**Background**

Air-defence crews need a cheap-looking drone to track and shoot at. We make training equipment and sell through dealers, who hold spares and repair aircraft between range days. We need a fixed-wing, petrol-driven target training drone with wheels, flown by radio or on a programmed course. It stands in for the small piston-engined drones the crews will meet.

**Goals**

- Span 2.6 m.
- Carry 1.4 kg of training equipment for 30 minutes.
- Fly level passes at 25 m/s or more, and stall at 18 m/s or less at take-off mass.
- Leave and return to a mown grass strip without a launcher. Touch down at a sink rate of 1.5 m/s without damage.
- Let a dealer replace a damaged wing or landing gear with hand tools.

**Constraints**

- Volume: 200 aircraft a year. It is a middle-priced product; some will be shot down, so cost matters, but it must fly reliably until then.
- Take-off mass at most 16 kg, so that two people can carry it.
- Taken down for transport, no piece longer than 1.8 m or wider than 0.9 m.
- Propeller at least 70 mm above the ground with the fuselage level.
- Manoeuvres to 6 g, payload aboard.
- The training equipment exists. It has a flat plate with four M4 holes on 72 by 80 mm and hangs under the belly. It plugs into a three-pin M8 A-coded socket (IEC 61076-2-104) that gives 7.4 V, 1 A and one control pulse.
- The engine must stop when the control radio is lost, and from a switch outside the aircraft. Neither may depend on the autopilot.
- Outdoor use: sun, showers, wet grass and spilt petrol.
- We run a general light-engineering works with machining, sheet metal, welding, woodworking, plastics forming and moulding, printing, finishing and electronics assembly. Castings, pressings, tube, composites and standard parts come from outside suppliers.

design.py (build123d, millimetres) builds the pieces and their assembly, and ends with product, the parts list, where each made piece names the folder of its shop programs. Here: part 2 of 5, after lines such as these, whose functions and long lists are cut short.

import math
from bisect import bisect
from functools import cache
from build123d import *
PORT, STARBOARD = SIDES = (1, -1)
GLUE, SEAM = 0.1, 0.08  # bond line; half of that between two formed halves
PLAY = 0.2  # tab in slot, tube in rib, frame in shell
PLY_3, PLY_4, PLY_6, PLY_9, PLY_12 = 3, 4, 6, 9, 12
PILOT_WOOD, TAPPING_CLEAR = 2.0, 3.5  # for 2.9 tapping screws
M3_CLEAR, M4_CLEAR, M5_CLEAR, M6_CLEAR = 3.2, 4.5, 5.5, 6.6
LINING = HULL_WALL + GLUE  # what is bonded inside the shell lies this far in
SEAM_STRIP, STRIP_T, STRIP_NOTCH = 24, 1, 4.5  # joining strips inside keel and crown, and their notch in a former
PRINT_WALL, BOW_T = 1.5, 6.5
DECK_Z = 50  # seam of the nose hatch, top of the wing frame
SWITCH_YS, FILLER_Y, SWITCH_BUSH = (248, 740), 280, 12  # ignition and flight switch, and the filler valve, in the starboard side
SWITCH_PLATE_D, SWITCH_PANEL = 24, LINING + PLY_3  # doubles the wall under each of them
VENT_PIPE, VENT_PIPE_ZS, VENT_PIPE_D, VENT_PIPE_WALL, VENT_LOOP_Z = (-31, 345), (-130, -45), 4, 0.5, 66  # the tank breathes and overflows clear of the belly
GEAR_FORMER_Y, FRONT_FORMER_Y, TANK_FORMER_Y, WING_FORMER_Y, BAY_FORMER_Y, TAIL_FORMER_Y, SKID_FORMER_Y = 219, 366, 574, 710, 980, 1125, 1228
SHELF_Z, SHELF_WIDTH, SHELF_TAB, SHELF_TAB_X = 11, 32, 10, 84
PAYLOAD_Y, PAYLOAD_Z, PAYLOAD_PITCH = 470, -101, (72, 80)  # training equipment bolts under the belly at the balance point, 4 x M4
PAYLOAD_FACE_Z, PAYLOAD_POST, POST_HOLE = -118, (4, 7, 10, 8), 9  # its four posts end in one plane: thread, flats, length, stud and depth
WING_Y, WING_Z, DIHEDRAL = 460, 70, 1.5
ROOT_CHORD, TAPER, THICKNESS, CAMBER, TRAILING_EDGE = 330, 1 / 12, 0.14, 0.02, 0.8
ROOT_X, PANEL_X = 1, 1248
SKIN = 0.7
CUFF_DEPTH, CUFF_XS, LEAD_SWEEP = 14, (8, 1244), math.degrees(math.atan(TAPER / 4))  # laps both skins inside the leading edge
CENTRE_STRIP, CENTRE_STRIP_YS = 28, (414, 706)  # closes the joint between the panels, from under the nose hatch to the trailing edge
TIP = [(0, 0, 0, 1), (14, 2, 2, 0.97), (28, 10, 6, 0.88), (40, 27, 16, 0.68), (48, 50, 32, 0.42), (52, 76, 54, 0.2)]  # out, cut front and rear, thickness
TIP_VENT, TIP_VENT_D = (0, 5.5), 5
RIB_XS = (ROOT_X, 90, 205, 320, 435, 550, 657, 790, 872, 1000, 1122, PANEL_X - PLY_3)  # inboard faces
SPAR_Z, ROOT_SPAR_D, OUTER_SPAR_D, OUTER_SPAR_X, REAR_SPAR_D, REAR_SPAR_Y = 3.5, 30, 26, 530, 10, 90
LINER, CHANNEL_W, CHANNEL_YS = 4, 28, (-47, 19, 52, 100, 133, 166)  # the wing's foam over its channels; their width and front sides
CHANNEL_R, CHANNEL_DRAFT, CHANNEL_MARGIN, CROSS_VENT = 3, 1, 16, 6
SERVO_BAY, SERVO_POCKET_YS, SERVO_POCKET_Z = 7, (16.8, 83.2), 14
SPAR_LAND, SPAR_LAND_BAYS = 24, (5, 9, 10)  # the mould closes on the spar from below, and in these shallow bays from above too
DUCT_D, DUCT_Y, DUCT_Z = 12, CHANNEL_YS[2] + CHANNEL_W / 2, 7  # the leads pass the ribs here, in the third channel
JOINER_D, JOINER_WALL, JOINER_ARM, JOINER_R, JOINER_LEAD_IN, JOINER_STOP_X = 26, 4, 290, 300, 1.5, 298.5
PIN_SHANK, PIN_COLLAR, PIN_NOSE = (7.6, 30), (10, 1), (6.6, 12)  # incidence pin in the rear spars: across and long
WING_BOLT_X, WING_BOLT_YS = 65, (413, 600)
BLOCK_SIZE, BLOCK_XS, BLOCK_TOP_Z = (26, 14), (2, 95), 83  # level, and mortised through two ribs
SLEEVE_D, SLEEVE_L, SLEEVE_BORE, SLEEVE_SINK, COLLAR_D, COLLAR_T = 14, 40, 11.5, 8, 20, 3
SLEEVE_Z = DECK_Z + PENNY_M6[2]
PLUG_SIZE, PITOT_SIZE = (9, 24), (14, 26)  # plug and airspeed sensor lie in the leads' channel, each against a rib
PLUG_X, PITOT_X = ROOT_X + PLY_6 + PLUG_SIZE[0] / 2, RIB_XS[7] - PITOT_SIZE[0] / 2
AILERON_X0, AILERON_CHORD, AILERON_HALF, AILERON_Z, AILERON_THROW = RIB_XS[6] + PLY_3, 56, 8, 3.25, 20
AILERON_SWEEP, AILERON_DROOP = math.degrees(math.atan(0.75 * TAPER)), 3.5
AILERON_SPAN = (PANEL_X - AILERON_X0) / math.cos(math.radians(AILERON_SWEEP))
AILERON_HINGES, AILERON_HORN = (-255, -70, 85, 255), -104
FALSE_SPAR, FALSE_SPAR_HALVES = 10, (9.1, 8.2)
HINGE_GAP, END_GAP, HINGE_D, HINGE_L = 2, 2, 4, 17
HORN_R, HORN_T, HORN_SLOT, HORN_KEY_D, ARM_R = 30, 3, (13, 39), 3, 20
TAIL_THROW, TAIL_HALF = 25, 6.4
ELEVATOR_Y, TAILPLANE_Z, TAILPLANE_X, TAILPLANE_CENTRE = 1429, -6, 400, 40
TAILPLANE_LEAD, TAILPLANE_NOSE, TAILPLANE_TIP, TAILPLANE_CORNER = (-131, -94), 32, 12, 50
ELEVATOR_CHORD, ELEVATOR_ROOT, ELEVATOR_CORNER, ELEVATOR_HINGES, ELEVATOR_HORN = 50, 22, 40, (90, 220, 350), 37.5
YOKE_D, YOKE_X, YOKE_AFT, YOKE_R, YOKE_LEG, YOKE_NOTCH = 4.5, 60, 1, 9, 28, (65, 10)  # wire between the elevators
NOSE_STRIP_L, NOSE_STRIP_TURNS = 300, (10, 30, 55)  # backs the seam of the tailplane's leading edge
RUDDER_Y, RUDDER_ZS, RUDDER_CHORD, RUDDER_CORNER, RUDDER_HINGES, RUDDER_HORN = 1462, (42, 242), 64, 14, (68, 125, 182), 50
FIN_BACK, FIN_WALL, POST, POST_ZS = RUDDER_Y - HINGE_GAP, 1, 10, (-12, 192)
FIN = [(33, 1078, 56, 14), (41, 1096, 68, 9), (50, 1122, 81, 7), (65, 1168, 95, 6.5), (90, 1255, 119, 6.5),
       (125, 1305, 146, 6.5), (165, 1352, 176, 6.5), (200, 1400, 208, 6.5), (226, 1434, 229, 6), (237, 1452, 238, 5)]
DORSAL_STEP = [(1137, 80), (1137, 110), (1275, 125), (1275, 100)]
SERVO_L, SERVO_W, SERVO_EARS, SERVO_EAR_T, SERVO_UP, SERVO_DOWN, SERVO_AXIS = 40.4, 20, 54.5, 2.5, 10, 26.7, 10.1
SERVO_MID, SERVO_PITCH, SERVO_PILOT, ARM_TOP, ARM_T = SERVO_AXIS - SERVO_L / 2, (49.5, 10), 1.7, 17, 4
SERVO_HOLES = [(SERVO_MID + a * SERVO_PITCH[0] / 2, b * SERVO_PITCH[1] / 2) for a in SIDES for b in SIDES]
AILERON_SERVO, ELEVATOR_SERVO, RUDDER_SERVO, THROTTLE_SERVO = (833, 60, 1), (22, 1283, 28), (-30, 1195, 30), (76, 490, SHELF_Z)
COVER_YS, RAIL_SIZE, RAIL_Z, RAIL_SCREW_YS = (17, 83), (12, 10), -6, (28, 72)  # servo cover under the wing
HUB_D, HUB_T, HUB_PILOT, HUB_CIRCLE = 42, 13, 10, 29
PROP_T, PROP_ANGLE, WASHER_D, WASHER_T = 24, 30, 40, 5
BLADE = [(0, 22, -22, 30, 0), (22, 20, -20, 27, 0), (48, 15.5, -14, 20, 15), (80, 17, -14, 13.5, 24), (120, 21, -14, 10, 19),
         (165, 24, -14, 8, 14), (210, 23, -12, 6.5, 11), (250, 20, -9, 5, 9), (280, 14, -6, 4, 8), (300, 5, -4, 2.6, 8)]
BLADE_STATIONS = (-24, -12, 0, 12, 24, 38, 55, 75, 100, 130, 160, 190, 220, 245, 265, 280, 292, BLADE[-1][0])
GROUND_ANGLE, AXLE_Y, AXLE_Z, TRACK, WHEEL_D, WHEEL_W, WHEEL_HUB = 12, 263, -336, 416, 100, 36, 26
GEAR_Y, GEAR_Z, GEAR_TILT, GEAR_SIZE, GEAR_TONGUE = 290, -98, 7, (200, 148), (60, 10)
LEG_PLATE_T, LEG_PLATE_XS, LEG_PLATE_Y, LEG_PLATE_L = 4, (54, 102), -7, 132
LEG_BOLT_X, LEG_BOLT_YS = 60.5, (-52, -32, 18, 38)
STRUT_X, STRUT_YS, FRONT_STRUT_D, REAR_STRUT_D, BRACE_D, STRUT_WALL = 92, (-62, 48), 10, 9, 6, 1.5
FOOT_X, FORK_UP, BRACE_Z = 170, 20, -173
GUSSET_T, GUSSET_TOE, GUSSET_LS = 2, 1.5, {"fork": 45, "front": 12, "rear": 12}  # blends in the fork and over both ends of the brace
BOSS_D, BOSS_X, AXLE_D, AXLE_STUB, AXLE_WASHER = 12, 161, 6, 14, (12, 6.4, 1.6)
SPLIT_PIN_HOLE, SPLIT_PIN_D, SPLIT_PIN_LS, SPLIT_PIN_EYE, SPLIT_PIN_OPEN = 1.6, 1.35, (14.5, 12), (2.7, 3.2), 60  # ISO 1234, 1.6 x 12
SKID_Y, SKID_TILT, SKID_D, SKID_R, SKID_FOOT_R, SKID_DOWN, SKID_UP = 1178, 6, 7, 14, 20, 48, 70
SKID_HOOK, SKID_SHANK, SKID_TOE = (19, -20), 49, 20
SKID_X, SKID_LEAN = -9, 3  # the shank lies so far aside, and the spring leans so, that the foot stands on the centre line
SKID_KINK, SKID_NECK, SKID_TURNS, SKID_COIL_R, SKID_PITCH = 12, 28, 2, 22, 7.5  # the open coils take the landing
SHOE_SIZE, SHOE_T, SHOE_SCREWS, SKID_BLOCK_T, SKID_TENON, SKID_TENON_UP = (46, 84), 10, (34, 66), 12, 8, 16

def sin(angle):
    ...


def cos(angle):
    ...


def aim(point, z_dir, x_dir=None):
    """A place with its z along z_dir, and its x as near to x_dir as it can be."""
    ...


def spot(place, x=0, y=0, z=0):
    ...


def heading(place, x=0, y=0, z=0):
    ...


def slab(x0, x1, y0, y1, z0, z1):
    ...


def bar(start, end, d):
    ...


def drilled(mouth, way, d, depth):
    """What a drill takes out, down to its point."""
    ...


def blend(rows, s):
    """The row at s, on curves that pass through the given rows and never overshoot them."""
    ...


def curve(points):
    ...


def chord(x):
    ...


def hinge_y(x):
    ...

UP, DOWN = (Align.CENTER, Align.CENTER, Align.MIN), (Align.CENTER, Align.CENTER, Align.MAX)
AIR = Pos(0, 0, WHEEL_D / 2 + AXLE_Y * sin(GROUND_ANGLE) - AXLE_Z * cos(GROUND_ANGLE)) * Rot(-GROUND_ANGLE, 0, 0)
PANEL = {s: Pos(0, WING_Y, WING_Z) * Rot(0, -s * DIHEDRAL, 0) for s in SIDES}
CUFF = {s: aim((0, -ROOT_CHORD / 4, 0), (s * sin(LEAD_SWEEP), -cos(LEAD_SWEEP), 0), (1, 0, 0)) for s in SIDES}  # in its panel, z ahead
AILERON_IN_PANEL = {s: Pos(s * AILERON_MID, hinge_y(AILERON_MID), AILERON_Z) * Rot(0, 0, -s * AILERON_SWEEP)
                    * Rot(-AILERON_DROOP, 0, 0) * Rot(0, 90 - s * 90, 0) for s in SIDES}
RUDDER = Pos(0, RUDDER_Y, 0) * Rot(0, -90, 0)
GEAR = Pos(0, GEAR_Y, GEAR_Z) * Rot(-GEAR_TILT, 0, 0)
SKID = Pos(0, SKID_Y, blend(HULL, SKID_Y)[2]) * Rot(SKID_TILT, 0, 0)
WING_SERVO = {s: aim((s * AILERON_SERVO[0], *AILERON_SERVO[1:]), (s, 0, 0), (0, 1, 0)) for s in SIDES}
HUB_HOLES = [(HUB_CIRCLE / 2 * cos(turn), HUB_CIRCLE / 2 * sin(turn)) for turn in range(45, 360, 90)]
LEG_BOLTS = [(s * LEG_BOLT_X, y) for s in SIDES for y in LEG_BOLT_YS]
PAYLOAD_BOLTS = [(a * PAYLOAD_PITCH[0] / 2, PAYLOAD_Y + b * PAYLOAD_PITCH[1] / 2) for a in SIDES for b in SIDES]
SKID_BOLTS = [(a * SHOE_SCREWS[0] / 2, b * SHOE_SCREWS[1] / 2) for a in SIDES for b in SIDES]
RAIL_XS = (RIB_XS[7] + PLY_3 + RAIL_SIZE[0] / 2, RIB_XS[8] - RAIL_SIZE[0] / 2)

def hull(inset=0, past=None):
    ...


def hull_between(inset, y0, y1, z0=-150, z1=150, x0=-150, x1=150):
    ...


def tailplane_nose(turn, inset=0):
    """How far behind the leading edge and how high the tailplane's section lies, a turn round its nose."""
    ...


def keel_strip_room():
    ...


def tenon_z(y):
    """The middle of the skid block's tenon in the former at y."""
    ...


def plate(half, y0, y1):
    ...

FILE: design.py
def make_payload_cradle():
    """Two rails in the belly, from former to former, which carry the nuts of the payload's posts."""
    front, back = FRONT_FORMER_Y + PLY_4, TANK_FORMER_Y
    with BuildPart() as cradle:
        with BuildSketch(Plane.XY.offset(PAYLOAD_Z)):
            with Locations((0, (front + back) / 2)), GridLocations(PAYLOAD_PITCH[0], 0, 2, 1):
                Rectangle(8, back - front)
            with Locations((0, PAYLOAD_Y)), GridLocations(0, PAYLOAD_PITCH[1], 1, 2):
                Rectangle(PAYLOAD_PITCH[0], 3)
            with Locations(*PAYLOAD_BOLTS):
                Circle(BOND_M4[2] / 2 + 1)
                Circle(BOND_M4[4] / 2 + GLUE, mode=Mode.SUBTRACT)
        extrude(amount=-25)
        add(hull(LINING), mode=Mode.INTERSECT)
        add(keel_strip_room(), mode=Mode.SUBTRACT)
        with Locations(*[(x, y, PAYLOAD_FACE_Z) for x, y in PAYLOAD_BOLTS]):
            Cylinder(POST_HOLE / 2, PAYLOAD_POST[2], align=UP, mode=Mode.SUBTRACT)
    return cradle.part


def make_switch_plate():
    return tube(SWITCH_PLATE_D, SWITCH_BUSH + 2 * PLAY, PLY_3)


def make_throttle_shelf():
    """Runs beside the tank from former to former, and keeps the throttle's servo over 200 mm from the ignition."""
    x, y, _ = THROTTLE_SERVO
    with BuildPart() as shelf:
        with BuildSketch():
            add([Pos(x, 0) * plate(SHELF_WIDTH / 2, FRONT_FORMER_Y + PLY_4, TANK_FORMER_Y),
                 Pos(SHELF_TAB_X, 0) * plate(SHELF_TAB / 2, FRONT_FORMER_Y, TANK_FORMER_Y + PLY_4)])
            with Locations(Pos(x, y) * Rot(0, 0, 90)):
                with Locations((SERVO_MID, 0)):
                    Rectangle(SERVO_L + 0.6, SERVO_W + 0.6, mode=Mode.SUBTRACT)
                with Locations((SERVO_AXIS + 2, 0)):
                    Rectangle(4, 4, mode=Mode.SUBTRACT)  # lets the lead through
                with Locations(*SERVO_HOLES):
                    Circle(SERVO_PILOT / 2, mode=Mode.SUBTRACT)
        extrude(amount=PLY_6)
    return shelf.part


def make_gear_plate():
    """Crosses the belly and stands out on both sides, where the legs bolt on."""
    vent = spot(GEAR.inverse(), *VENT_PIPE, GEAR_Z)
    with BuildPart() as gear:
        with BuildSketch():
            RectangleRounded(*GEAR_SIZE, 8)
            with Locations((0, GEAR_SIZE[1] / 2)):
                Rectangle(*GEAR_TONGUE, align=(Align.CENTER, Align.MIN))
                with GridLocations(GEAR_TONGUE[0] + 7, 0, 2, 1):
                    Circle(3.5, mode=Mode.SUBTRACT)  # the cutter clears the tongue's corners
            with Locations((vent.X, vent.Y)):
                Circle(VENT_PIPE_D, mode=Mode.SUBTRACT)
            with Locations(*LEG_BOLTS):
                Circle(BOND_M4[4] / 2 + GLUE, mode=Mode.SUBTRACT)
        extrude(amount=PLY_12)
    return gear.part


# ---------------------------------------------------------------- Wing

def foil_height(x, u, side):
    """Of the upper (1) or lower (-1) surface, at the share u of the chord; NACA four-digit thickness."""
    half = 5 * THICKNESS * (0.2969 * u ** 0.5 - 0.126 * u - 0.3516 * u ** 2 + 0.2843 * u ** 3 - 0.1036 * u ** 4)
    return chord(x) * (4 * CAMBER * u * (1 - u) + math.copysign(half, side))


def foil(x, inset=0, upto=1.0, front=0, rear=0, slim=1.0):
    """The wing's section at x, inset from the skin and cut off at a share of its chord."""
    length = chord(x) - front - rear

    def point(v):
        u = upto * ((1 - cos(180 * v)) / 4 + v * v / 2)
        high = slim * foil_height(x, u, v) + math.copysign(TRAILING_EDGE * u, v)
        return Vector(x, front - chord(x) / 4 + length * u, high)

    points = []
    for k in range(-14, 15):
        along = (point(min(k / 14 + 0.001, 1)) - point(max(k / 14 - 0.001, -1))).normalized()
        points.append(point(k / 14) + Vector(0, along.Z, -along.Y) * inset)
    return Wire([curve(points), Edge.make_line(points[-1], points[0])])


@cache
def panel(inset=0, past=0, upto=1.0):
    return Solid.make_loft([foil(ROOT_X - past + (PANEL_X - ROOT_X + 2 * past) * k / 3, inset, upto) for k in range(4)])


def skin_openings(side, upper):
    """What is routed out of a wing skin, drawn for the port panel."""
    edge = HINGE_GAP + 0.7
    with BuildSketch() as cuts:
        Polygon(*[(x, 0.75 * chord(x) - 0.5) for x in (-20, AILERON_X0)], *[(x, hinge_y(x) - edge) for x in (AILERON_X0, PANEL_X + 20)],
                (PANEL_X + 20, ROOT_CHORD), (-20, ROOT_CHORD), align=None)
        fillet(cuts.vertices(), 1.5)
        for y in WING_BOLT_YS:
            seat = spot(PANEL[PORT].inverse(), WING_BOLT_X, y, SLEEVE_Z + (SLEEVE_L if upper else 6))
            with Locations((seat.X, seat.Y)):
                Circle(SLEEVE_D / 2 + 0.3)
        if not upper:
            with Locations((sum(RAIL_XS) / 2, sum(COVER_YS) / 2)):
                RectangleRounded(RAIL_XS[1] - RAIL_XS[0] + RAIL_SIZE[0], COVER_YS[1] - COVER_YS[0], 3)
            with Locations((PLUG_X, DUCT_Y)):
                RectangleRounded(PLUG_SIZE[0] + 1.5, PLUG_SIZE[1] + 1.5, 1.5)
            if side == STARBOARD:
                with Locations((PITOT_X, DUCT_Y)):
                    RectangleRounded(PITOT_SIZE[0] + 1.5, PITOT_SIZE[1] + 1.5, 1.5)
    return cuts.sketch


def wing_skin(side, upper):
    with BuildPart() as skin:
        add(panel())
        add(panel(SKIN, 10), mode=Mode.SUBTRACT)
        split(bisect_by=Plane.XY.offset(SEAM if upper else -SEAM), keep=Keep.TOP if upper else Keep.BOTTOM)
        split(bisect_by=Plane.YZ.offset(PANEL_X - GLUE), keep=Keep.BOTTOM)
        extrude(skin_openings(side, upper), 40, both=True, mode=Mode.SUBTRACT)
        if side == STARBOARD:
            mirror(about=Plane.YZ, mode=Mode.REPLACE)
    return skin.part


def make_port_upper_skin():
    return wing_skin(PORT, True)


def make_port_lower_skin():
    return wing_skin(PORT, False)


def make_starboard_upper_skin():
    return wing_skin(STARBOARD, True)


def make_starboard_lower_skin():
    return wing_skin(STARBOARD, False)


def leading_edge_cuff(side):
    """Bonded to both skins over their seam."""
    with BuildPart() as cuff:
        add(CUFF[PORT].inverse() * panel(SKIN + GLUE) & slab(*CUFF_XS, -30, 30, -CUFF_DEPTH, 5))
        add(CUFF[PORT].inverse() * panel(2 * SKIN + GLUE), mode=Mode.SUBTRACT)
        if side == STARBOARD:
            mirror(about=Plane.YZ, mode=Mode.REPLACE)
    return cuff.part


def make_port_leading_edge_cuff():
    return leading_edge_cuff(PORT)


def make_starboard_leading_edge_cuff():
    return leading_edge_cuff(STARBOARD)


def wing_centre(inset, half, y0, y1):
    """Both panels, where they meet."""
    port = (PANEL[PORT] * panel(inset, 10) & slab(0, half, y0, y1, 0, 150)).solid()
    return port.fuse(port.mirror(Plane.YZ))


def make_centre_strip():
    """Bonded to the port panel; the starboard one slides under it."""
    front, back = CENTRE_STRIP_YS
    with BuildPart() as lap:
        add(wing_centre(-GLUE - SKIN, CENTRE_STRIP / 2, front, back))
        add([wing_centre(-GLUE, CENTRE_STRIP, front - 1, back + 1), slab(-CENTRE_STRIP, CENTRE_STRIP, front - 1, back + 1, 0, WING_Z + 0.5)], mode=Mode.SUBTRACT)
    return lap.part


def rib_thickness(k):
    return PLY_3 if k > 1 else PLY_6


def rib_section(x, inset=SKIN + GLUE):
    """With x aft and y up."""
    return Plane.YZ.offset(x).to_local_coords(Face(foil(x, inset, 0.95)))


def liner_z(x, y):
    """The underside of the foam that lines the upper skin."""
    return foil_height(x, y / chord(x) + 0.25, 1) - SKIN - GLUE - LINER


def rib_notches(k):
    """The foam's liner runs through them from bay to bay: behind the spar, and beyond the bolt block ahead of it too."""
    floors = [[(y, liner_z(RIB_XS[k], y)) for y in (front + CHANNEL_W / 4, front + 3 * CHANNEL_W / 4)] for front in CHANNEL_YS[0 if k > 1 else 1:2]]
    return [Face(Wire.make_polygon([*floor, *[(y, 40) for y, _ in reversed(floor)]])) for floor in floors]


def rib_holes(k):
    """Place and diameter; each joins the channels on its two sides."""
    front, second, _, fourth, *_ = (y + CHANNEL_W / 2 for y in CHANNEL_YS)
    holes = [((second, SPAR_Z), 16 if k < 9 else 14)]
    if k > 1:
        holes.append(((front, 0), 14 if k < 6 else 10))
    if 1 < k < 6:
        holes.append(((fourth, SPAR_Z + 0.5), 12))
    return holes + [((DUCT_Y, DUCT_Z), DUCT_D)] * (k <= SERVO_BAY)


def wing_rib(k):
    """Rib k from the root, with x aft and y up."""
    x = RIB_XS[k] + rib_thickness(k)
    outboard, (wide, high) = x > AILERON_X0, BLOCK_SIZE
    with BuildPart() as rib:
        with BuildSketch():
            add(rib_section(x))
            if outboard:
                front = hinge_y(x) - (HINGE_GAP + FALSE_SPAR + GLUE) / cos(AILERON_SWEEP)
                with Locations(Pos(front, AILERON_Z) * Rot(0, 0, -AILERON_DROOP)):
                    Rectangle(100, 60, align=(Align.MIN, Align.CENTER), mode=Mode.SUBTRACT)
            with Locations((0, SPAR_Z)):
                Circle(((OUTER_SPAR_D if outboard else ROOT_SPAR_D) + PLAY) / 2, mode=Mode.SUBTRACT)
            with Locations((REAR_SPAR_Y, SPAR_Z + 1)):
                Circle((REAR_SPAR_D + PLAY) / 2, mode=Mode.SUBTRACT)
            if 0 < k < 11:
                add(rib_notches(k), mode=Mode.SUBTRACT)
                for place, d in rib_holes(k):
                    with Locations(place):
                        Circle(d / 2, mode=Mode.SUBTRACT)
                add((Pos(-chord(x) / 4, 0) * Face.make_rect(2 * CUFF_DEPTH + 1, 60)).cut(rib_section(x, 2 * (SKIN + GLUE))), mode=Mode.SUBTRACT)  # seats the cuff
            if k < 2:
                middle = spot(PANEL[PORT].inverse(), x - rib_thickness(k) / 2, 0, BLOCK_TOP_Z - high / 2).Z
                with Locations(*[(y - WING_Y, middle) for y in WING_BOLT_YS]):
                    Rectangle(wide + PLAY, high + 2 * PLAY, mode=Mode.SUBTRACT)  # mortises of the bolt blocks
        extrude(amount=rib_thickness(k))
    return rib.part


RIBS = ["Root rib", *(f"Rib {k}" for k in range(1, 11)), "Tip rib"]


def make_root_rib():
    return wing_rib(0)


def make_rib_1():
    return wing_rib(1)


def make_rib_2():
    return wing_rib(2)


def make_rib_3():
    return wing_rib(3)


def make_rib_4():
    return wing_rib(4)


def make_rib_5():
    return wing_rib(5)


def make_rib_6():
    return wing_rib(6)


def make_rib_7():
    return wing_rib(7)


def make_rib_8():
    return wing_rib(8)


def make_rib_9():
    return wing_rib(9)


def make_rib_10():
    return wing_rib(10)


def make_tip_rib():
    return wing_rib(11)


def aileron_room():
    """Behind the foam, from the false spar's front face on."""
    room = AILERON_IN_PANEL[PORT] * slab(-AILERON_SPAN, AILERON_SPAN, -HINGE_GAP - FALSE_SPAR - GLUE, 200, -80, 80)
    return (room & slab(AILERON_X0, PANEL_X + 50, 0, ROOT_CHORD, -60, 60)).solid()


def bay_xs(k):
    return RIB_XS[k] + rib_thickness(k), RIB_XS[k + 1]


def channel_ys(k):
    """Front and back of each channel in bay k. The foam stays solid at the edges, at the hinges and round the bolt blocks."""
    x = RIB_XS[k + 1]
    outboard, first = x > AILERON_X0, CHANNEL_MARGIN - chord(x) / 4
    last = hinge_y(x) - HINGE_GAP - FALSE_SPAR - CHANNEL_MARGIN if outboard else 0.6 * chord(x)
    spans = [[max(y, first), min(y + CHANNEL_W, last)] for y in CHANNEL_YS]
    spans[0][1], spans[1][0] = (s * ((OUTER_SPAR_D if outboard else ROOT_SPAR_D) / 2 + LINER) for s in (-1, 1))
    for y in WING_BOLT_YS * (k == 0):
        ahead, behind = (y - WING_Y + s * (BLOCK_SIZE[0] / 2 + LINER) for s in (-1, 1))
        spans = [(front, min(back, ahead)) if front + back < ahead + behind else (max(front, behind), back) for front, back in spans]
    return [(front, back) for front, back in spans if back - front > CHANNEL_W / 3]


def channel(k, ys, top=liner_z):
    """Open below, from rib to rib; its sides have draft."""
    with BuildPart() as room:
        for x in bay_xs(k):
            with BuildSketch(Plane.YZ.offset(x)) as section:
                corners = [(ys[0], 1, top(x, ys[0])), (ys[0], 1, -30), (ys[1], -1, -30), (ys[1], -1, top(x, ys[1]))]
                Polygon(*[(y + inward * z * sin(CHANNEL_DRAFT), z) for y, inward, z in corners], align=None)
                fillet(section.vertices().filter_by(lambda v: v.Y > -30), CHANNEL_R)
        loft(ruled=True)
    return room.part


def spar_room():
    """With the bolt blocks and their sleeves."""
    to_panel, (wide, high) = PANEL[PORT].inverse(), BLOCK_SIZE
    room = [bar((0, 0, SPAR_Z), (AILERON_X0, 0, SPAR_Z), ROOT_SPAR_D), bar((AILERON_X0, 0, SPAR_Z), (PANEL_X + 1, 0, SPAR_Z), OUTER_SPAR_D),
            bar((0, REAR_SPAR_Y, SPAR_Z + 1), (PANEL_X + 1, REAR_SPAR_Y, SPAR_Z + 1), REAR_SPAR_D)]
    for y in WING_BOLT_YS:
        room += [to_panel * slab(0, BLOCK_XS[1], y - wide / 2, y + wide / 2, BLOCK_TOP_Z - high, BLOCK_TOP_Z),
                 to_panel * bar((WING_BOLT_X, y, DECK_Z), (WING_BOLT_X, y, 110), SLEEVE_D),
                 to_panel * bar((WING_BOLT_X, y, BLOCK_TOP_Z), (WING_BOLT_X, y, BLOCK_TOP_Z + COLLAR_T), COLLAR_D)]
    return room


@cache
def wing_core():
    """The shape of foam and frame together, drawn for port; it is set back under the skins and the cuff."""
    hollows = [aileron_room(), channel(SERVO_BAY, SERVO_POCKET_YS, lambda x, y: SERVO_POCKET_Z)]
    for k in range(len(RIB_XS) - 1):
        (inner, outer), spans = bay_xs(k), channel_ys(k)
        hollows += [channel(k, ys) for ys in spans if k != SERVO_BAY or not SERVO_POCKET_YS[0] < ys[0] < SERVO_POCKET_YS[1]]
        vent = slab(outer - CROSS_VENT, outer, sum(spans[0]) / 2, sum(spans[-1]) / 2, -50, SPAR_Z)  # the channels breathe and drain along the outer rib
        land = slab(inner, outer, -SPAR_LAND / 2, SPAR_LAND / 2, -50, 50 if k in SPAR_LAND_BAYS else SPAR_Z)
        hollows += vent.fuse(land).cut(*spar_room()).solids()
    with BuildPart() as core:
        add(panel(SKIN + GLUE, 0, 0.95))
        add((CUFF[PORT] * slab(-10, PANEL_X + 10, -30, 30, -CUFF_DEPTH - 0.5, 5)).cut(panel(2 * (SKIN + GLUE), 20, 0.5)), mode=Mode.SUBTRACT)
        add(hollows, mode=Mode.SUBTRACT)
    return core.part


def wing_frame_room():
    """What spars, bolt blocks, sleeves and ribs take of the core, drawn for port."""
    room = [*spar_room(), *(slab(*xs, -ROOT_CHORD, ROOT_CHORD, -50, 50) for xs in ((0, ROOT_X + PLY_6), (RIB_XS[-1], PANEL_X + 1)))]
    for k in range(1, 11):
        rib = extrude(Face.make_rect(2 * ROOT_CHORD, 70) - rib_notches(k), rib_thickness(k), dir=(0, 0, 1), mode=Mode.PRIVATE)
        room.append(Plane.YZ.offset(RIB_XS[k]).location * rib)
    return room


def wing_foam(side):
    """Rigid polyurethane of 150 kg/m3, moulded round the bonded frame in one shot: a liner for the upper skin, and webs for the lower one, which
    closes the channels. Bonded on, the upper skin wrinkles at 60 MPa, where 6 g asks 12."""
    core, frame = wing_core(), wing_frame_room()
    with BuildPart() as foam:
        add(core)
        add([*frame, *(AILERON_IN_PANEL[PORT] * hole for hole in hinge_holes(AILERON_HINGES, -1))], mode=Mode.SUBTRACT)
        if side == STARBOARD:
            mirror(about=Plane.YZ, mode=Mode.REPLACE)
    return foam.part


def make_port_wing_foam():
    return wing_foam(PORT)


def make_starboard_wing_foam():
    return wing_foam(STARBOARD)


def wing_tip(side):
    with BuildPart() as tip:
        add(Solid.make_loft([foil(PANEL_X + out, 0, 1, *row) for out, *row in TIP]))
        add(Solid.make_loft([foil(PANEL_X + max(out, PRINT_WALL), PRINT_WALL, 0.88, *row) for out, *row in TIP[:4]]), mode=Mode.SUBTRACT)
        with Locations(*[aim((PANEL_X, y, SPAR_Z), (1, 0, 0)) for y in (28, 55)]):
            Cylinder(8, 3 * PRINT_WALL, mode=Mode.SUBTRACT)  # let the powder out; the wall between them and the nose closes the spar's bore
        with Locations(aim((PANEL_X + 20, *TIP_VENT), (1, 0, 0))):
            Cylinder(TIP_VENT_D / 2, 40, align=UP, mode=Mode.SUBTRACT)  # lets the tip breathe
        if side == STARBOARD:
            mirror(about=Plane.YZ, mode=Mode.REPLACE)
    return tip.part


def make_port_wing_tip():
    return wing_tip(PORT)


def make_starboard_wing_tip():
    return wing_tip(STARBOARD)


def tube(d, bore, length):
    with BuildPart() as piece:
        with BuildSketch():
            Circle(d / 2)
            Circle(bore / 2, mode=Mode.SUBTRACT)
        extrude(amount=length)
    return piece.part


def make_root_spar():
    return tube(ROOT_SPAR_D, JOINER_D + PLAY, AILERON_X0 - ROOT_X - 1)


def make_outer_spar():
    return tube(OUTER_SPAR_D, OUTER_SPAR_D - 2, PANEL_X - OUTER_SPAR_X)


def make_rear_spar():
    return tube(REAR_SPAR_D, REAR_SPAR_D - 2, PANEL_X - ROOT_X)


def joiner_path():
    """Both arms rise at the dihedral, along lines that meet in the origin."""
    reach = JOINER_ARM + JOINER_R * sin(DIHEDRAL) / cos(DIHEDRAL)
    with BuildLine() as path:
        FilletPolyline(*[(s * reach * cos(DIHEDRAL), 0, abs(s) * reach * sin(DIHEDRAL)) for s in (-1, 0, 1)], radius=JOINER_R)
    return path.wire()


def swept(path, d, bore=0):
    with BuildPart() as piece:
        with BuildSketch(Plane(path @ 0, z_dir=path % 0)):
            Circle(d / 2)
            if bore:
                Circle(bore / 2, mode=Mode.SUBTRACT)
        sweep(path=path)
    return piece.part


def make_wing_joiner():
    """Slides into both root spars and comes out for inspection. 210 N m at 6 g gives 158 MPa, and it yields at 240."""
    with BuildPart() as joiner:
        add(swept(joiner_path(), JOINER_D, JOINER_D - 2 * JOINER_WALL))
        chamfer([face.outer_wire().edge() for face in joiner.faces().filter_by(GeomType.PLANE)], JOINER_LEAD_IN)
    return joiner.part


def make_joiner_stop():
    """Bonded into each root spar, where it keeps the joiner in the middle."""
    with BuildPart() as stop:
        Cylinder(JOINER_D / 2, PLY_6, align=UP)
    return stop.part


def make_incidence_pin():
    """Bonded into the port rear spar, whose end is z = 0. Its short nose has 0.7 of play all round in the starboard one:
    it keeps the panels in line until the four bolts set their incidence."""
    (shank, deep), (collar, thick), (nose, long) = PIN_SHANK, PIN_COLLAR, PIN_NOSE
    return revolved([(0, deep), (shank / 2 - 1, deep), (shank / 2, deep - 1), (shank / 2, 0), (collar / 2, 0), (collar / 2, -thick),
                     (nose / 2, -thick), (nose / 2, -thick - long / 4), (nose / 4, -thick - long), (0, -thick - long)])


def make_bolt_block():
    with BuildPart() as block:
        with BuildSketch(Plane.YZ.offset(BLOCK_XS[0])):
            Rectangle(*BLOCK_SIZE)
        extrude(amount=BLOCK_XS[1] - BLOCK_XS[0])
        with Locations((WING_BOLT_X, 0, 0)):
            Cylinder(SLEEVE_D / 2 + GLUE, 40, mode=Mode.SUBTRACT)
    return block.part


def turned_bush(d, bore, length, edge=0.5):
    with BuildPart() as bush:
        Cylinder(d / 2, length, align=UP)
        chamfer(bush.edges().filter_by(GeomType.CIRCLE), edge)
        Cylinder(bore / 2, length, align=UP, mode=Mode.SUBTRACT)
    return bush.part


COLLAR_Z = BLOCK_TOP_Z - SLEEVE_Z


def make_bolt_sleeve():
    """The bolt clamps it to the captive nut, metal on metal, and its collar holds the bolt block down."""
    with BuildPart() as sleeve:
        add(turned_bush(SLEEVE_D, M6_CLEAR, SLEEVE_L))
        with Locations((0, 0, COLLAR_Z)):
            add(tube(COLLAR_D, M6_CLEAR, COLLAR_T))
        with Locations((0, 0, SLEEVE_L)):
            Cylinder(SLEEVE_BORE / 2, SLEEVE_SINK, align=DOWN, mode=Mode.SUBTRACT)
    return sleeve.part


def make_cover_rail():
    with BuildPart() as rail:
        Box(RAIL_SIZE[0], COVER_YS[1] - COVER_YS[0], RAIL_SIZE[1], align=UP)
        with GridLocations(0, RAIL_SCREW_YS[1] - RAIL_SCREW_YS[0], 1, 2):
            Cylinder(PILOT_WOOD / 2, RAIL_SIZE[1], align=UP, mode=Mode.SUBTRACT)
    return rail.part


COVER_SCREWS = [(x, y) for x in RAIL_XS for y in RAIL_SCREW_YS]
COVER_SEAT = RAIL_Z - 3


def servo_cover(side):
    """Lies flush in the lower skin and carries the aileron servo on two lugs."""
    x, y, z = AILERON_SERVO
    with BuildPart() as cover:
        with BuildSketch(Plane.XY.offset(-20)):
            with Locations((sum(RAIL_XS) / 2, sum(COVER_YS) / 2)):
                RectangleRounded(RAIL_XS[1] - RAIL_XS[0] + RAIL_SIZE[0] - 1, COVER_YS[1] - COVER_YS[0] - 1, 3)
        extrude(amount=20)
        add(panel(PRINT_WALL, 0, 0.9), mode=Mode.SUBTRACT)
        with Locations(*[(*screw, RAIL_Z) for screw in COVER_SCREWS]):
            Cylinder(4.5, 12, align=DOWN)
        with Locations(*[(x - 4.5, y + SERVO_MID + s * (SERVO_L / 2 + 4.3), z + SERVO_W / 2) for s in SIDES]):
            Box(9, 8, 28, align=DOWN)
        add(panel(), mode=Mode.INTERSECT)
        with Locations(*[(*screw, COVER_SEAT) for screw in COVER_SCREWS]):
            Cylinder(TAPPING_CLEAR / 2, 20, mode=Mode.SUBTRACT)
            Cylinder(3.1, 10, align=DOWN, mode=Mode.SUBTRACT)
        with Locations(*[WING_SERVO[PORT] * Pos(*hole) for hole in SERVO_HOLES]):
            Cylinder(SERVO_PILOT / 2, 10, align=DOWN, mode=Mode.SUBTRACT)
        with Locations((x + ARM_TOP + 3, y, -20)):
            Box(16, 36, 20, align=UP, mode=Mode.SUBTRACT)  # the arm and its link swing here
        if side == STARBOARD:
            mirror(about=Plane.YZ, mode=Mode.REPLACE)
    return cover.part


def make_port_servo_cover():
    return servo_cover(PORT)


def make_starboard_servo_cover():
    return servo_cover(STARBOARD)



def wedge(length, half):
    """The section of a control surface, bevelled toward its hinge."""
    upper = [(0.5, 2.5), (half / 2, half), (length, 1.2)]
    return [*((y, -z) for y, z in upper), *reversed(upper)]


def false_spar_section():
    upper = [(-HINGE_GAP - FALSE_SPAR, FALSE_SPAR_HALVES[0]), (-HINGE_GAP, FALSE_SPAR_HALVES[1])]
    return [*((y, -z) for y, z in upper), *reversed(upper)]


def strip(section, x0, x1, mitre=0):
    """A length of that section along x, both ends cut at the mitre."""
    with BuildPart() as piece:
        with BuildSketch(Plane.YZ.offset(x0 - 10)):
            Polygon(*section, align=None)
        extrude(amount=x1 - x0 + 20)
        for x, keep in ((x0, Keep.TOP), (x1, Keep.BOTTOM)):
            split(bisect_by=Plane((x, 0, 0), z_dir=(cos(mitre), -sin(mitre), 0)), keep=keep)
    return piece.part


def hinge_holes(xs, way=1):
    return [drilled((x, 0, 0), (0, way, 0), HINGE_D + GLUE, HINGE_L + 3) for x in xs]


def horn_slot(x):
    with BuildSketch() as slot:
        with Locations((x, sum(HORN_SLOT) / 2)):
            SlotOverall(HORN_SLOT[1] - HORN_SLOT[0], HORN_T + PLAY, rotation=90)
    return slot.sketch


def make_false_spar():
    with BuildPart() as spar:
        add(strip(false_spar_section(), -AILERON_SPAN / 2, AILERON_SPAN / 2 - GLUE, -AILERON_SWEEP))
        add(hinge_holes(AILERON_HINGES, -1), mode=Mode.SUBTRACT)
    return spar.part


def make_aileron():
    with BuildPart() as aileron:
        add(strip(wedge(AILERON_CHORD, AILERON_HALF), END_GAP - AILERON_SPAN / 2, AILERON_SPAN / 2 - END_GAP, -AILERON_SWEEP))
        add(hinge_holes(AILERON_HINGES), mode=Mode.SUBTRACT)
        extrude(horn_slot(AILERON_HORN), 10, both=True, mode=Mode.SUBTRACT)
    return aileron.part


def corner_cut(x, y, r):
    """What a radius takes off the corner at x and y."""
    with BuildSketch() as corner:
        with Locations((x - r, y - r)):
            Rectangle(r + 10, r + 10, align=(Align.MIN, Align.MIN))
            Circle(r, mode=Mode.SUBTRACT)
    return corner.sketch


def yoke_notch():
    with BuildSketch() as notch:
        with Locations(YOKE_NOTCH):
            RectangleRounded(YOKE_X, 20, 1.5, align=(Align.MAX, Align.MAX))
    return notch.sketch

def elevator(with_horn):
    with BuildPart() as half:
        add(strip(wedge(ELEVATOR_CHORD, TAIL_HALF), ELEVATOR_ROOT, TAILPLANE_X))
        cuts = [corner_cut(TAILPLANE_X, ELEVATOR_CHORD, ELEVATOR_CORNER), yoke_notch()]
        for cut in cuts + [horn_slot(ELEVATOR_HORN)] * with_horn:
            extrude(cut, 10, both=True, mode=Mode.SUBTRACT)
        add([*hinge_holes(ELEVATOR_HINGES), drilled((YOKE_X, 0, 0), (0, 1, 0), YOKE_D + GLUE, YOKE_LEG + 2)], mode=Mode.SUBTRACT)
    return half.part


def make_port_elevator():
    return elevator(True)


def make_starboard_elevator():
    return elevator(False)


def yoke_path():
    with BuildLine() as path:
        FilletPolyline((-YOKE_X, YOKE_LEG), (-YOKE_X, YOKE_AFT), (YOKE_X, YOKE_AFT), (YOKE_X, YOKE_LEG), radius=YOKE_R)
    return path.wire()


def make_elevator_yoke():
    return swept(yoke_path(), YOKE_D)


def make_rudder():
    with BuildPart() as rudder:
        add(strip(wedge(RUDDER_CHORD, TAIL_HALF), *RUDDER_ZS))
        for cut in (corner_cut(RUDDER_ZS[1], RUDDER_CHORD, RUDDER_CORNER), horn_slot(RUDDER_HORN)):
            extrude(cut, 10, both=True, mode=Mode.SUBTRACT)
        add(hinge_holes(RUDDER_HINGES), mode=Mode.SUBTRACT)
    return rudder.part


def make_horn():
    """x runs aft from the hinge and y out of the surface."""
    front, back = HORN_SLOT[0] + 1.7, HORN_SLOT[1] - 1.7
    with BuildPart() as horn:
        with BuildSketch() as outline:
            Polygon((front, -2.5), (back, -2.5), (back, 8), (4, HORN_R + 5), (-5, HORN_R + 5), (-5, HORN_R - 4), (front, 10), align=None)
            fillet(outline.vertices().filter_by(lambda v: v.Y > 0), 4)
            with Locations((0, HORN_R)):
                Circle(M3_CLEAR / 2, mode=Mode.SUBTRACT)
            with Locations(((front + back) / 2, HORN_KEY_D / 2)), GridLocations(3 * HORN_KEY_D, 0, 2, 1):
                Circle(HORN_KEY_D / 2, mode=Mode.SUBTRACT)
        extrude(amount=HORN_T)
    return horn.part


# ---------------------------------------------------------------- Tailplane and fin

def tailplane_plan(back, inward, z=0, rear=20, corner=TAILPLANE_CORNER):
    """The tailplane's outline, so far behind its leading edge and inside its tips."""
    x = TAILPLANE_X - inward
    half = [(x, rear), (x, TAILPLANE_LEAD[1] + back), (TAILPLANE_CENTRE, TAILPLANE_LEAD[0] + back)]
    outline = Face(Wire.make_polygon([(*p, z) for p in half] + [(-a, b, z) for a, b in reversed(half)]))
    tips = [v for v in outline.vertices() if abs(v.X) > TAILPLANE_CENTRE + 1 and v.Y < rear - 1]
    return outline.fillet_2d(corner, tips).outer_wire()


@cache
def tailplane(inset=0):
    rows = [(*tailplane_nose(turn, inset), TAILPLANE_TIP * (1 - cos(turn)) + inset * cos(turn)) for turn in range(0, 91, 6)]
    return Solid.make_loft([tailplane_plan(back, inward, high) for back, high, inward in rows])


def make_tailplane_skin():
    with BuildPart() as skin:
        add(tailplane())
        split(bisect_by=Plane.XZ.offset(HINGE_GAP))
        split(bisect_by=Plane.XY.offset(SEAM))
        add(tailplane(SKIN), mode=Mode.SUBTRACT)
    return skin.part


def tailplane_bays():
    with BuildSketch() as bays:
        add(Face(tailplane_plan(TAILPLANE_NOSE + 3, TAILPLANE_TIP + 5, rear=-HINGE_GAP - 8, corner=TAILPLANE_CORNER - 5)))
        with GridLocations(2 * (ELEVATOR_ROOT + 3), 0, 2, 1):
            Rectangle(6, 300, mode=Mode.SUBTRACT)
        fillet(bays.vertices().filter_by(lambda v: abs(v.X) < TAILPLANE_CENTRE - 1 or v.Y > -HINGE_GAP - 9), 3.5)
    return bays.sketch


def make_tailplane_frame():
    """Two spars with their root and tip ribs, cut from one sheet."""
    with BuildPart() as frame:
        with BuildSketch():
            add(Face(tailplane_plan(TAILPLANE_NOSE - 2, TAILPLANE_TIP, rear=-HINGE_GAP)))
            add(tailplane_bays(), mode=Mode.SUBTRACT)
        extrude(amount=PLY_12 / 2, both=True)
        add(hinge_holes([s * x for s in SIDES for x in ELEVATOR_HINGES], -1), mode=Mode.SUBTRACT)
    return frame.part


def make_tailplane_foam():
    """Poured into a bay of the frame, where it rises against both skins."""
    with BuildPart() as foam:
        extrude(tailplane_bays().faces().sort_by(Axis.X)[-1], PLY_12 / 2, both=True)
        add(hinge_holes(ELEVATOR_HINGES, -1), mode=Mode.SUBTRACT)
    return foam.part


TAILPLANE_SWEEP = math.degrees(math.atan((TAILPLANE_LEAD[1] - TAILPLANE_LEAD[0]) / (TAILPLANE_X - TAILPLANE_CENTRE)))
NOSE_STRIP = Pos(TAILPLANE_CENTRE + 2, TAILPLANE_LEAD[0] + 2 * sin(TAILPLANE_SWEEP)) * Rot(0, 0, TAILPLANE_SWEEP)


def nose_strip_section():
    upper = [tuple(round(v, 1) for v in tailplane_nose(turn, SKIN + GLUE)) for turn in NOSE_STRIP_TURNS]
    return [*((y, -z) for y, z in upper), *reversed(upper)]


def make_tailplane_nose_strip():
    return strip(nose_strip_section(), 0, NOSE_STRIP_L)


def fin_section(back_z, lead_y, lead_z, half, back_y):
    points = []
    for k in range(-7, 8):
        u = (k / 7) ** 2
        wide = math.copysign(half * math.sqrt(1 - (1 - u) ** 3), k)
        points.append((wide, lead_y + (back_y - lead_y) * u, lead_z + (back_z - lead_z) * u))
    return Wire([curve(points), Edge.make_line(points[-1], points[0])])


def make_fin():
    """Hollow, flaring into the fuselage and running forward as a dorsal fillet."""
    with BuildPart() as fin:
        add(Solid.make_loft([fin_section(*row, FIN_BACK) for row in FIN]))
        with BuildSketch(Plane.YZ) as step:
            Polygon(*DORSAL_STEP, align=None)
            fillet(step.vertices().sort_by(Axis.Y)[-2], 8)
        extrude(amount=1.5, both=True)
        room = [fin_section(z - 2 * (z < 40), y + 12, lead - 2, half - FIN_WALL, FIN_BACK - FIN_WALL) for z, y, lead, half in FIN[:-1]]
        add(Solid.make_loft(room), mode=Mode.SUBTRACT)
        add(hull(-GLUE), mode=Mode.SUBTRACT)
        add([RUDDER * hole for hole in hinge_holes(RUDDER_HINGES, -1)], mode=Mode.SUBTRACT)
    return fin.part


POST_BACK = -HINGE_GAP - FIN_WALL - GLUE


def make_fin_post():
    """Along x as in the rudder's frame, but with its back at y = 0."""
    with BuildPart() as post:
        with BuildSketch(Plane.YZ.offset(POST_ZS[0])):
            Rectangle(POST, POST, align=(Align.MAX, Align.CENTER))
        extrude(amount=POST_ZS[1] - POST_ZS[0])
        add([Pos(0, -POST_BACK) * hole for hole in hinge_holes(RUDDER_HINGES, -1)], mode=Mode.SUBTRACT)
    return post.part


# ---------------------------------------------------------------- Landing gear

def leg_points(side):
    """The struts' tops, the foot, the fork, and the ends of the brace."""
    front, rear = (spot(GEAR, side * STRUT_X, y, -LEG_PLATE_T) for y in STRUT_YS)
    foot = Vector(side * FOOT_X, AXLE_Y, AXLE_Z)
    fork = foot + (front - foot).normalized() * FORK_UP
    brace = [a + (b - a) * ((BRACE_Z - a.Z) / (b.Z - a.Z)) for a, b in ((front, foot), (rear, fork))]
    return front, rear, foot, fork, *brace


def leg_tube(side, name):
    """A tube's place (x along it, its saddles facing up), diameter and ends, and the lines and diameters of what it saddles on."""
    front, rear, foot, fork, brace_front, brace_rear = leg_points(side)
    start, end, d, short, saddles = {
        "front": (front, foot, FRONT_STRUT_D, 2, [(foot, Vector(-side, 0, 0), BOSS_D)]),
        "rear": (rear, fork, REAR_STRUT_D, 1, [(fork, front - foot, FRONT_STRUT_D)]),
        "brace": (brace_front, brace_rear, BRACE_D, 3, [(brace_front, foot - front, FRONT_STRUT_D), (brace_rear, fork - rear, REAR_STRUT_D)]),
    }[name]
    along = (end - start).normalized()
    across = saddles[0][1] - along * saddles[0][1].dot(along)
    place = aim(start, across, along)
    back = place.inverse()
    ends = (short if name == "brace" else 0, (end - start).length - short)
    return place, d, ends, [(spot(back, *point), heading(back, *way), size) for point, way, size in saddles]


def strut_mitre(side, name):
    """The leg plate's downward normal, as the strut sees it."""
    return heading(leg_tube(side, name)[0].inverse() * GEAR, z=-1)


def strut(side, name):
    _, d, (start, end), saddles = leg_tube(side, name)
    mitred = name != "brace"
    with BuildPart() as piece:
        with BuildSketch(Plane.YZ.offset(start - 10 * mitred)):
            Circle(d / 2)
            Circle(d / 2 - STRUT_WALL, mode=Mode.SUBTRACT)
        extrude(amount=end - start + 10 * mitred)
        if mitred:
            split(bisect_by=Plane((0, 0, 0), z_dir=strut_mitre(side, name)))
        add([bar(point - way * 40, point + way * 40, size) for point, way, size in saddles], mode=Mode.SUBTRACT)
    return piece.part


def make_port_front_strut():
    return strut(PORT, "front")


def make_port_rear_strut():
    return strut(PORT, "rear")


def make_starboard_front_strut():
    return strut(STARBOARD, "front")


def make_starboard_rear_strut():
    return strut(STARBOARD, "rear")


def make_leg_brace():
    return strut(PORT, "brace")


def gusset_corner(side, name):
    """A gusset's place (the corner between two tubes, x halving it), and the angle between the tubes."""
    front, rear, _, fork, brace_front, brace_rear = leg_points(side)
    node, (one, one_d), (other, other_d) = {
        "fork": (fork, (front, FRONT_STRUT_D), (rear, REAR_STRUT_D)),
        "front": (brace_front, (front, FRONT_STRUT_D), (brace_rear, BRACE_D)),
        "rear": (brace_rear, (rear, REAR_STRUT_D), (brace_front, BRACE_D)),
    }[name]
    one, other = (one - node).normalized(), (other - node).normalized()
    angle = one.get_angle(other)
    return aim(node + (one * other_d + other * one_d) / 2 / sin(angle), one.cross(other), one + other) * Pos(0, 0, -GUSSET_T / 2), angle


def gusset(name):
    """Its point is clipped to clear the weld between the tubes."""
    half, length = gusset_corner(PORT, name)[1] / 2, GUSSET_LS[name]
    flank, inward = Vector(cos(half), sin(half)), Vector(sin(half), -cos(half))
    side = [flank * (GUSSET_TOE / sin(half)), flank * length, flank * length + inward * GUSSET_TOE]
    other = [Vector(point.X, -point.Y) for point in side]
    with BuildPart() as web:
        with BuildSketch():
            with BuildLine():
                Polyline(*reversed(other), *side)
                TangentArc(side[-1], other[-1], tangent=-flank)
            make_face()
        extrude(amount=GUSSET_T)
    return web.part


def make_fork_gusset():
    return gusset("fork")


def make_front_brace_gusset():
    return gusset("front")


def make_rear_brace_gusset():
    return gusset("rear")


def make_leg_plate():
    """y = 0 is its middle; it serves both sides."""
    inner, outer = LEG_PLATE_XS
    with BuildPart() as piece:
        with BuildSketch():
            with Locations(((inner + outer) / 2, 0)):
                RectangleRounded(outer - inner, LEG_PLATE_L, 6)
            with Locations(*[(LEG_BOLT_X, y - LEG_PLATE_Y) for y in LEG_BOLT_YS]):
                Circle(M4_CLEAR / 2, mode=Mode.SUBTRACT)
            with Locations(*[(STRUT_X, y - LEG_PLATE_Y) for y in STRUT_YS]):
                Circle(M4_CLEAR / 2, mode=Mode.SUBTRACT)  # vents the struts for welding, hardening and plating
        extrude(amount=LEG_PLATE_T)
    return piece.part


AXLE_SHOULDER = TRACK / 2 - WHEEL_HUB / 2 - PLAY - BOSS_X
AXLE_SEAT = AXLE_SHOULDER + WHEEL_HUB + 2 * PLAY
AXLE_L, SPLIT_PIN_Z = AXLE_SEAT + AXLE_STUB, AXLE_SEAT + AXLE_WASHER[2] + SPLIT_PIN_HOLE / 2


def axle_profile():
    """Radius and height, from the free end to the boss."""
    journal = (AXLE_D - 0.02) / 2
    return [(journal - 0.6, AXLE_L), (journal, AXLE_L - 0.6), (journal, AXLE_SHOULDER),
            (BOSS_D / 2 - 0.5, AXLE_SHOULDER), (BOSS_D / 2, AXLE_SHOULDER - 0.5), (BOSS_D / 2, 0)]


def revolved(profile):
    with BuildPart() as piece:
        with BuildSketch(Plane.XZ):
            Polygon(*profile, align=None)
        revolve(axis=Axis.Z)
    return piece.part


def make_axle():
    """The washer rides on the journal, between the wheel and a split pin."""
    with BuildPart() as axle:
        add(revolved([(0, 0), *reversed(axle_profile()), (0, AXLE_L)]))
        with Locations(Pos(0, 0, SPLIT_PIN_Z) * Rot(90, 0, 0)):
            Cylinder(SPLIT_PIN_HOLE / 2, BOSS_D, mode=Mode.SUBTRACT)
    return axle.part


def make_split_pin():
    """The foot of its eye is z = 0; its legs are opened round the axle."""
    d, (wide, high), gap = SPLIT_PIN_D, SPLIT_PIN_EYE, 0.01 * SPLIT_PIN_D
    r, middle = (wide - d) / 2 + gap, high - wide / 2
    neck = (middle ** 2 + gap ** 2 - r ** 2) / (2 * (r - gap))
    x, z = (neck + gap) * r / (neck + r), neck * middle / (neck + r)
    with BuildPart() as pin:
        for s, length in zip(SIDES, SPLIT_PIN_LS):
            with BuildSketch() as wire:
                Circle(d / 2)
                with Locations((s * (gap - d), 0)):
                    Rectangle(2 * d, 2 * d, mode=Mode.SUBTRACT)
            with BuildLine(Plane.XZ) as leg:
                Line((s * gap, 0), (s * gap, -AXLE_D))
                bend = TangentArc((s * gap, -AXLE_D), (s * (gap + d - d * cos(SPLIT_PIN_OPEN)), -AXLE_D - d * sin(SPLIT_PIN_OPEN)), tangent=(0, -1))
                Line(bend @ 1, bend @ 1 + bend % 1 * (length - AXLE_D - bend.length))
            sweep(wire.sketch, path=leg.line)
        with BuildLine(Plane.XZ) as eye:
            foot = TangentArc((-gap, 0), (-x, z), tangent=(0, 1))
            loop = TangentArc((-x, z), (x, z), tangent=foot % 1)
            TangentArc((x, z), (gap, 0), tangent=loop % 1)
        sweep(wire.sketch, path=eye.line)
    return pin.part


def make_wheel_hub():
    half = [(AXLE_D / 2 + 0.05, WHEEL_HUB / 2), (7, WHEEL_HUB / 2), (9, 4), (22, 4), (26, 13), (28, 13)]
    return revolved([*((r, -z) for r, z in half), *reversed(half)])


def make_tyre():
    with BuildPart() as tyre:
        with BuildSketch(Plane.XZ) as section:
            with Locations((28, 0)):
                Rectangle(WHEEL_D / 2 - 28, WHEEL_W, align=(Align.MIN, Align.CENTER))
            fillet(section.vertices().group_by(Axis.X)[-1], 14)
            fillet(section.vertices().group_by(Axis.X)[0], 6)
            with Locations(*[(WHEEL_D / 2, s * 3.5) for s in SIDES]):
                Circle(0.6, mode=Mode.SUBTRACT)
        revolve(axis=Axis.Z)
    return tyre.part


SKID_Z, SKID_COIL = -SKID_D / 2 - PLAY, 360 * SKID_TURNS + SKID_DOWN - SKID_KINK
SKID_SPRING = Pos(SKID_X, SKID_HOOK[1] + SKID_R + SKID_SHANK, SKID_Z) * Rot(0, SKID_LEAN, 0)  # where the wire leaves the shoe


def skid_way(down):
    return Vector(0, cos(down), -sin(down))


def skid_turn(start, r, before, after):
    """Where a bend of the skid ends, which takes it from one slope to another."""
    return start + Vector(0, sin(after) - sin(before), cos(after) - cos(before)) * r


def skid_coil():
    """The skid's path from its shoe to the end of its coils."""
    count = SKID_COIL // 21
    with BuildLine() as path:
        kink = TangentArc((0, 0, 0), skid_turn(Vector(), SKID_R, 0, SKID_KINK), tangent=skid_way(0))
        neck = Line(kink @ 1, kink @ 1 + skid_way(SKID_KINK) * SKID_NECK)
        Spline(*[skid_turn(neck @ 1, SKID_COIL_R, SKID_KINK, SKID_KINK + turn) + Vector(SKID_PITCH * turn / 360, 0, 0) for turn in (SKID_COIL * k / count for k in range(count + 1))],
               tangents=(skid_way(SKID_KINK), skid_way(SKID_DOWN)), tangent_scalars=(1, 1))
    return path.wire()


def skid_leg():
    """The length of the skid's sloping leg that sets its foot on the ground."""
    place, end = AIR * SKID * SKID_SPRING, skid_coil() @ 1
    sole = skid_turn(end, -SKID_FOOT_R, SKID_DOWN, SKID_TILT - GROUND_ANGLE)
    return (spot(place, *sole).Z - SKID_D / 2) / -heading(place, *skid_way(SKID_DOWN)).Z


def skid_path():
    x, y = SKID_HOOK
    with BuildLine() as spring:
        add(skid_coil())
        leg = Line(skid_coil() @ 1, skid_coil() @ 1 + skid_way(SKID_DOWN) * skid_leg())
        foot = TangentArc(leg @ 1, skid_turn(leg @ 1, -SKID_FOOT_R, SKID_DOWN, SKID_DOWN - SKID_UP), tangent=leg % 1)
        Line(foot @ 1, foot @ 1 + foot % 1 * SKID_TOE)
    with BuildLine() as path:
        hook = Line((x, y, SKID_Z), (SKID_X + SKID_R, y, SKID_Z))
        turn = TangentArc(hook @ 1, (SKID_X, y + SKID_R, SKID_Z), tangent=hook % 1)
        Line(turn @ 1, SKID_SPRING.position)
        add(SKID_SPRING * spring.wire())
    return path.wire()


def make_tail_skid():
    """Hardened after bending, to yield at 1450 MPa. Dropped from 100 mm at take-off mass, the foot sliding with a friction of 0.5,
    it gives 62 mm under 180 N: 37 N m, and 1330 MPa inside the coils."""
    return swept(skid_path(), SKID_D)


def make_skid_shoe():
    """The skid's hook is bonded into its groove, and both are bolted to the belly as one."""
    x, y = SKID_HOOK
    with BuildPart() as shoe:
        with BuildSketch(Plane.XY.offset(-SHOE_T)):
            RectangleRounded(*SHOE_SIZE, 6)
        extrude(amount=SHOE_T + 6)
        add(SKID.inverse() * hull(-GLUE), mode=Mode.SUBTRACT)
        with BuildSketch(Plane.XY.offset(SKID_Z - SKID_D / 2)):
            with BuildLine():
                FilletPolyline((x + 10, y), (SKID_X, y), (SKID_X, SHOE_SIZE[1]), radius=SKID_R)
                offset(amount=SKID_D / 2 + GLUE)
            make_face()
        extrude(amount=20, mode=Mode.SUBTRACT)
        with Locations(*SKID_BOLTS):
            Cylinder(M4_CLEAR / 2, 30, mode=Mode.SUBTRACT)
    return shoe.part


def make_skid_block():
    """Inside the belly, with a tenon in each of two formers."""
    half = SKID_TENON / 2
    with BuildPart() as block:
        with Locations(SKID):
            Box(SHOE_SIZE[0] + 2, 2 * SHOE_SIZE[1], SKID_BLOCK_T, align=UP)
            Box(SKID_TENON, 2 * SHOE_SIZE[1], SKID_TENON_UP + half + 1, align=UP)
        add(hull_between(LINING, TAIL_FORMER_Y + PLY_4, SKID_FORMER_Y), mode=Mode.INTERSECT)
        add([slab(-half, half, y, y + PLY_4, tenon_z(y) - half, tenon_z(y) + half) for y in (TAIL_FORMER_Y, SKID_FORMER_Y)])
        add(keel_strip_room(), mode=Mode.SUBTRACT)
        clear = SHOE_SCREWS[1] / 2 - BOND_M4[2] / 2 - 1
        for x0, x1 in ((half, 50), (-50, -half)):
            add(SKID * slab(x0, x1, -clear, clear, 0, 30) & hull(LINING + STRIP_T + GLUE + PRINT_WALL), mode=Mode.SUBTRACT)  # pockets between the bolts
        with Locations(SKID), Locations(*SKID_BOLTS):
            Cylinder(BOND_M4[4] / 2 + GLUE, 30, mode=Mode.SUBTRACT)
    return block.part


# ---------------------------------------------------------------- Propeller and exhaust

def blade_section(x):
    """The section at x along both blades; z is forward, and the hub's back is z = 0."""
    r, lead, trail, thick, angle = blend(BLADE, abs(x))
    root = min(max((80 - r) / 58, 0), 1)  # 1 at the hub, where the section is full and even
    way, points = math.copysign(1, x or 1), []
    for k in range(16):
        c, s = cos(22.5 * k) * way, sin(22.5 * k)
        full = (abs(c) ** (2 + 1.5 * root) + abs(s) ** (2 + 1.5 * root)) ** (-1 / (2 + 1.5 * root))
        across = (lead + trail) / 2 + (lead - trail) / 2 * c * full
        high = thick / 2 * s * full * (1 + 0.35 * c * (1 - root)) + thick / 5 * (1 - root) * (0.5 - c * c)
        points.append((x, way * across, PROP_T / 2 + high + (across - (lead + trail) / 2) * sin(angle) / cos(angle)))
    ring = [Vector(point) for point in points * 2]
    return Wire([Edge.make_spline(ring[:17], [(ring[k + 1] - ring[k - 1]) / 2 for k in range(17)], parameters=[float(k) for k in range(17)], scale=False)])


def make_propeller():
    """Right-handed: it turns clockwise, seen from behind. It is balanced to 6 g mm, which leaves 4 N at 7500 rpm."""
    blade = Solid.make_loft([blade_section(x) for x in BLADE_STATIONS]).split(Plane.YZ)
    with BuildPart() as propeller:
        with PolarLocations(0, 2):
            add(blade)
        with Locations((0, 0, -5), (0, 0, PROP_T + 5)):
            Box(200, 100, 10, mode=Mode.SUBTRACT)
        Cylinder(HUB_PILOT / 2 + GLUE, PROP_T, align=UP, mode=Mode.SUBTRACT)
        with Locations(*HUB_HOLES):
            Cylinder(M5_CLEAR / 2, PROP_T, align=UP, mode=Mode.SUBTRACT)
    return propeller.part


def make_propeller_washer():
    with BuildPart() as washer:
        add(turned_bush(WASHER_D, HUB_PILOT + PLAY, WASHER_T))
        with Locations(*HUB_HOLES):
            Cylinder(M5_CLEAR / 2, WASHER_T, align=UP, mode=Mode.SUBTRACT)
    return washer.part
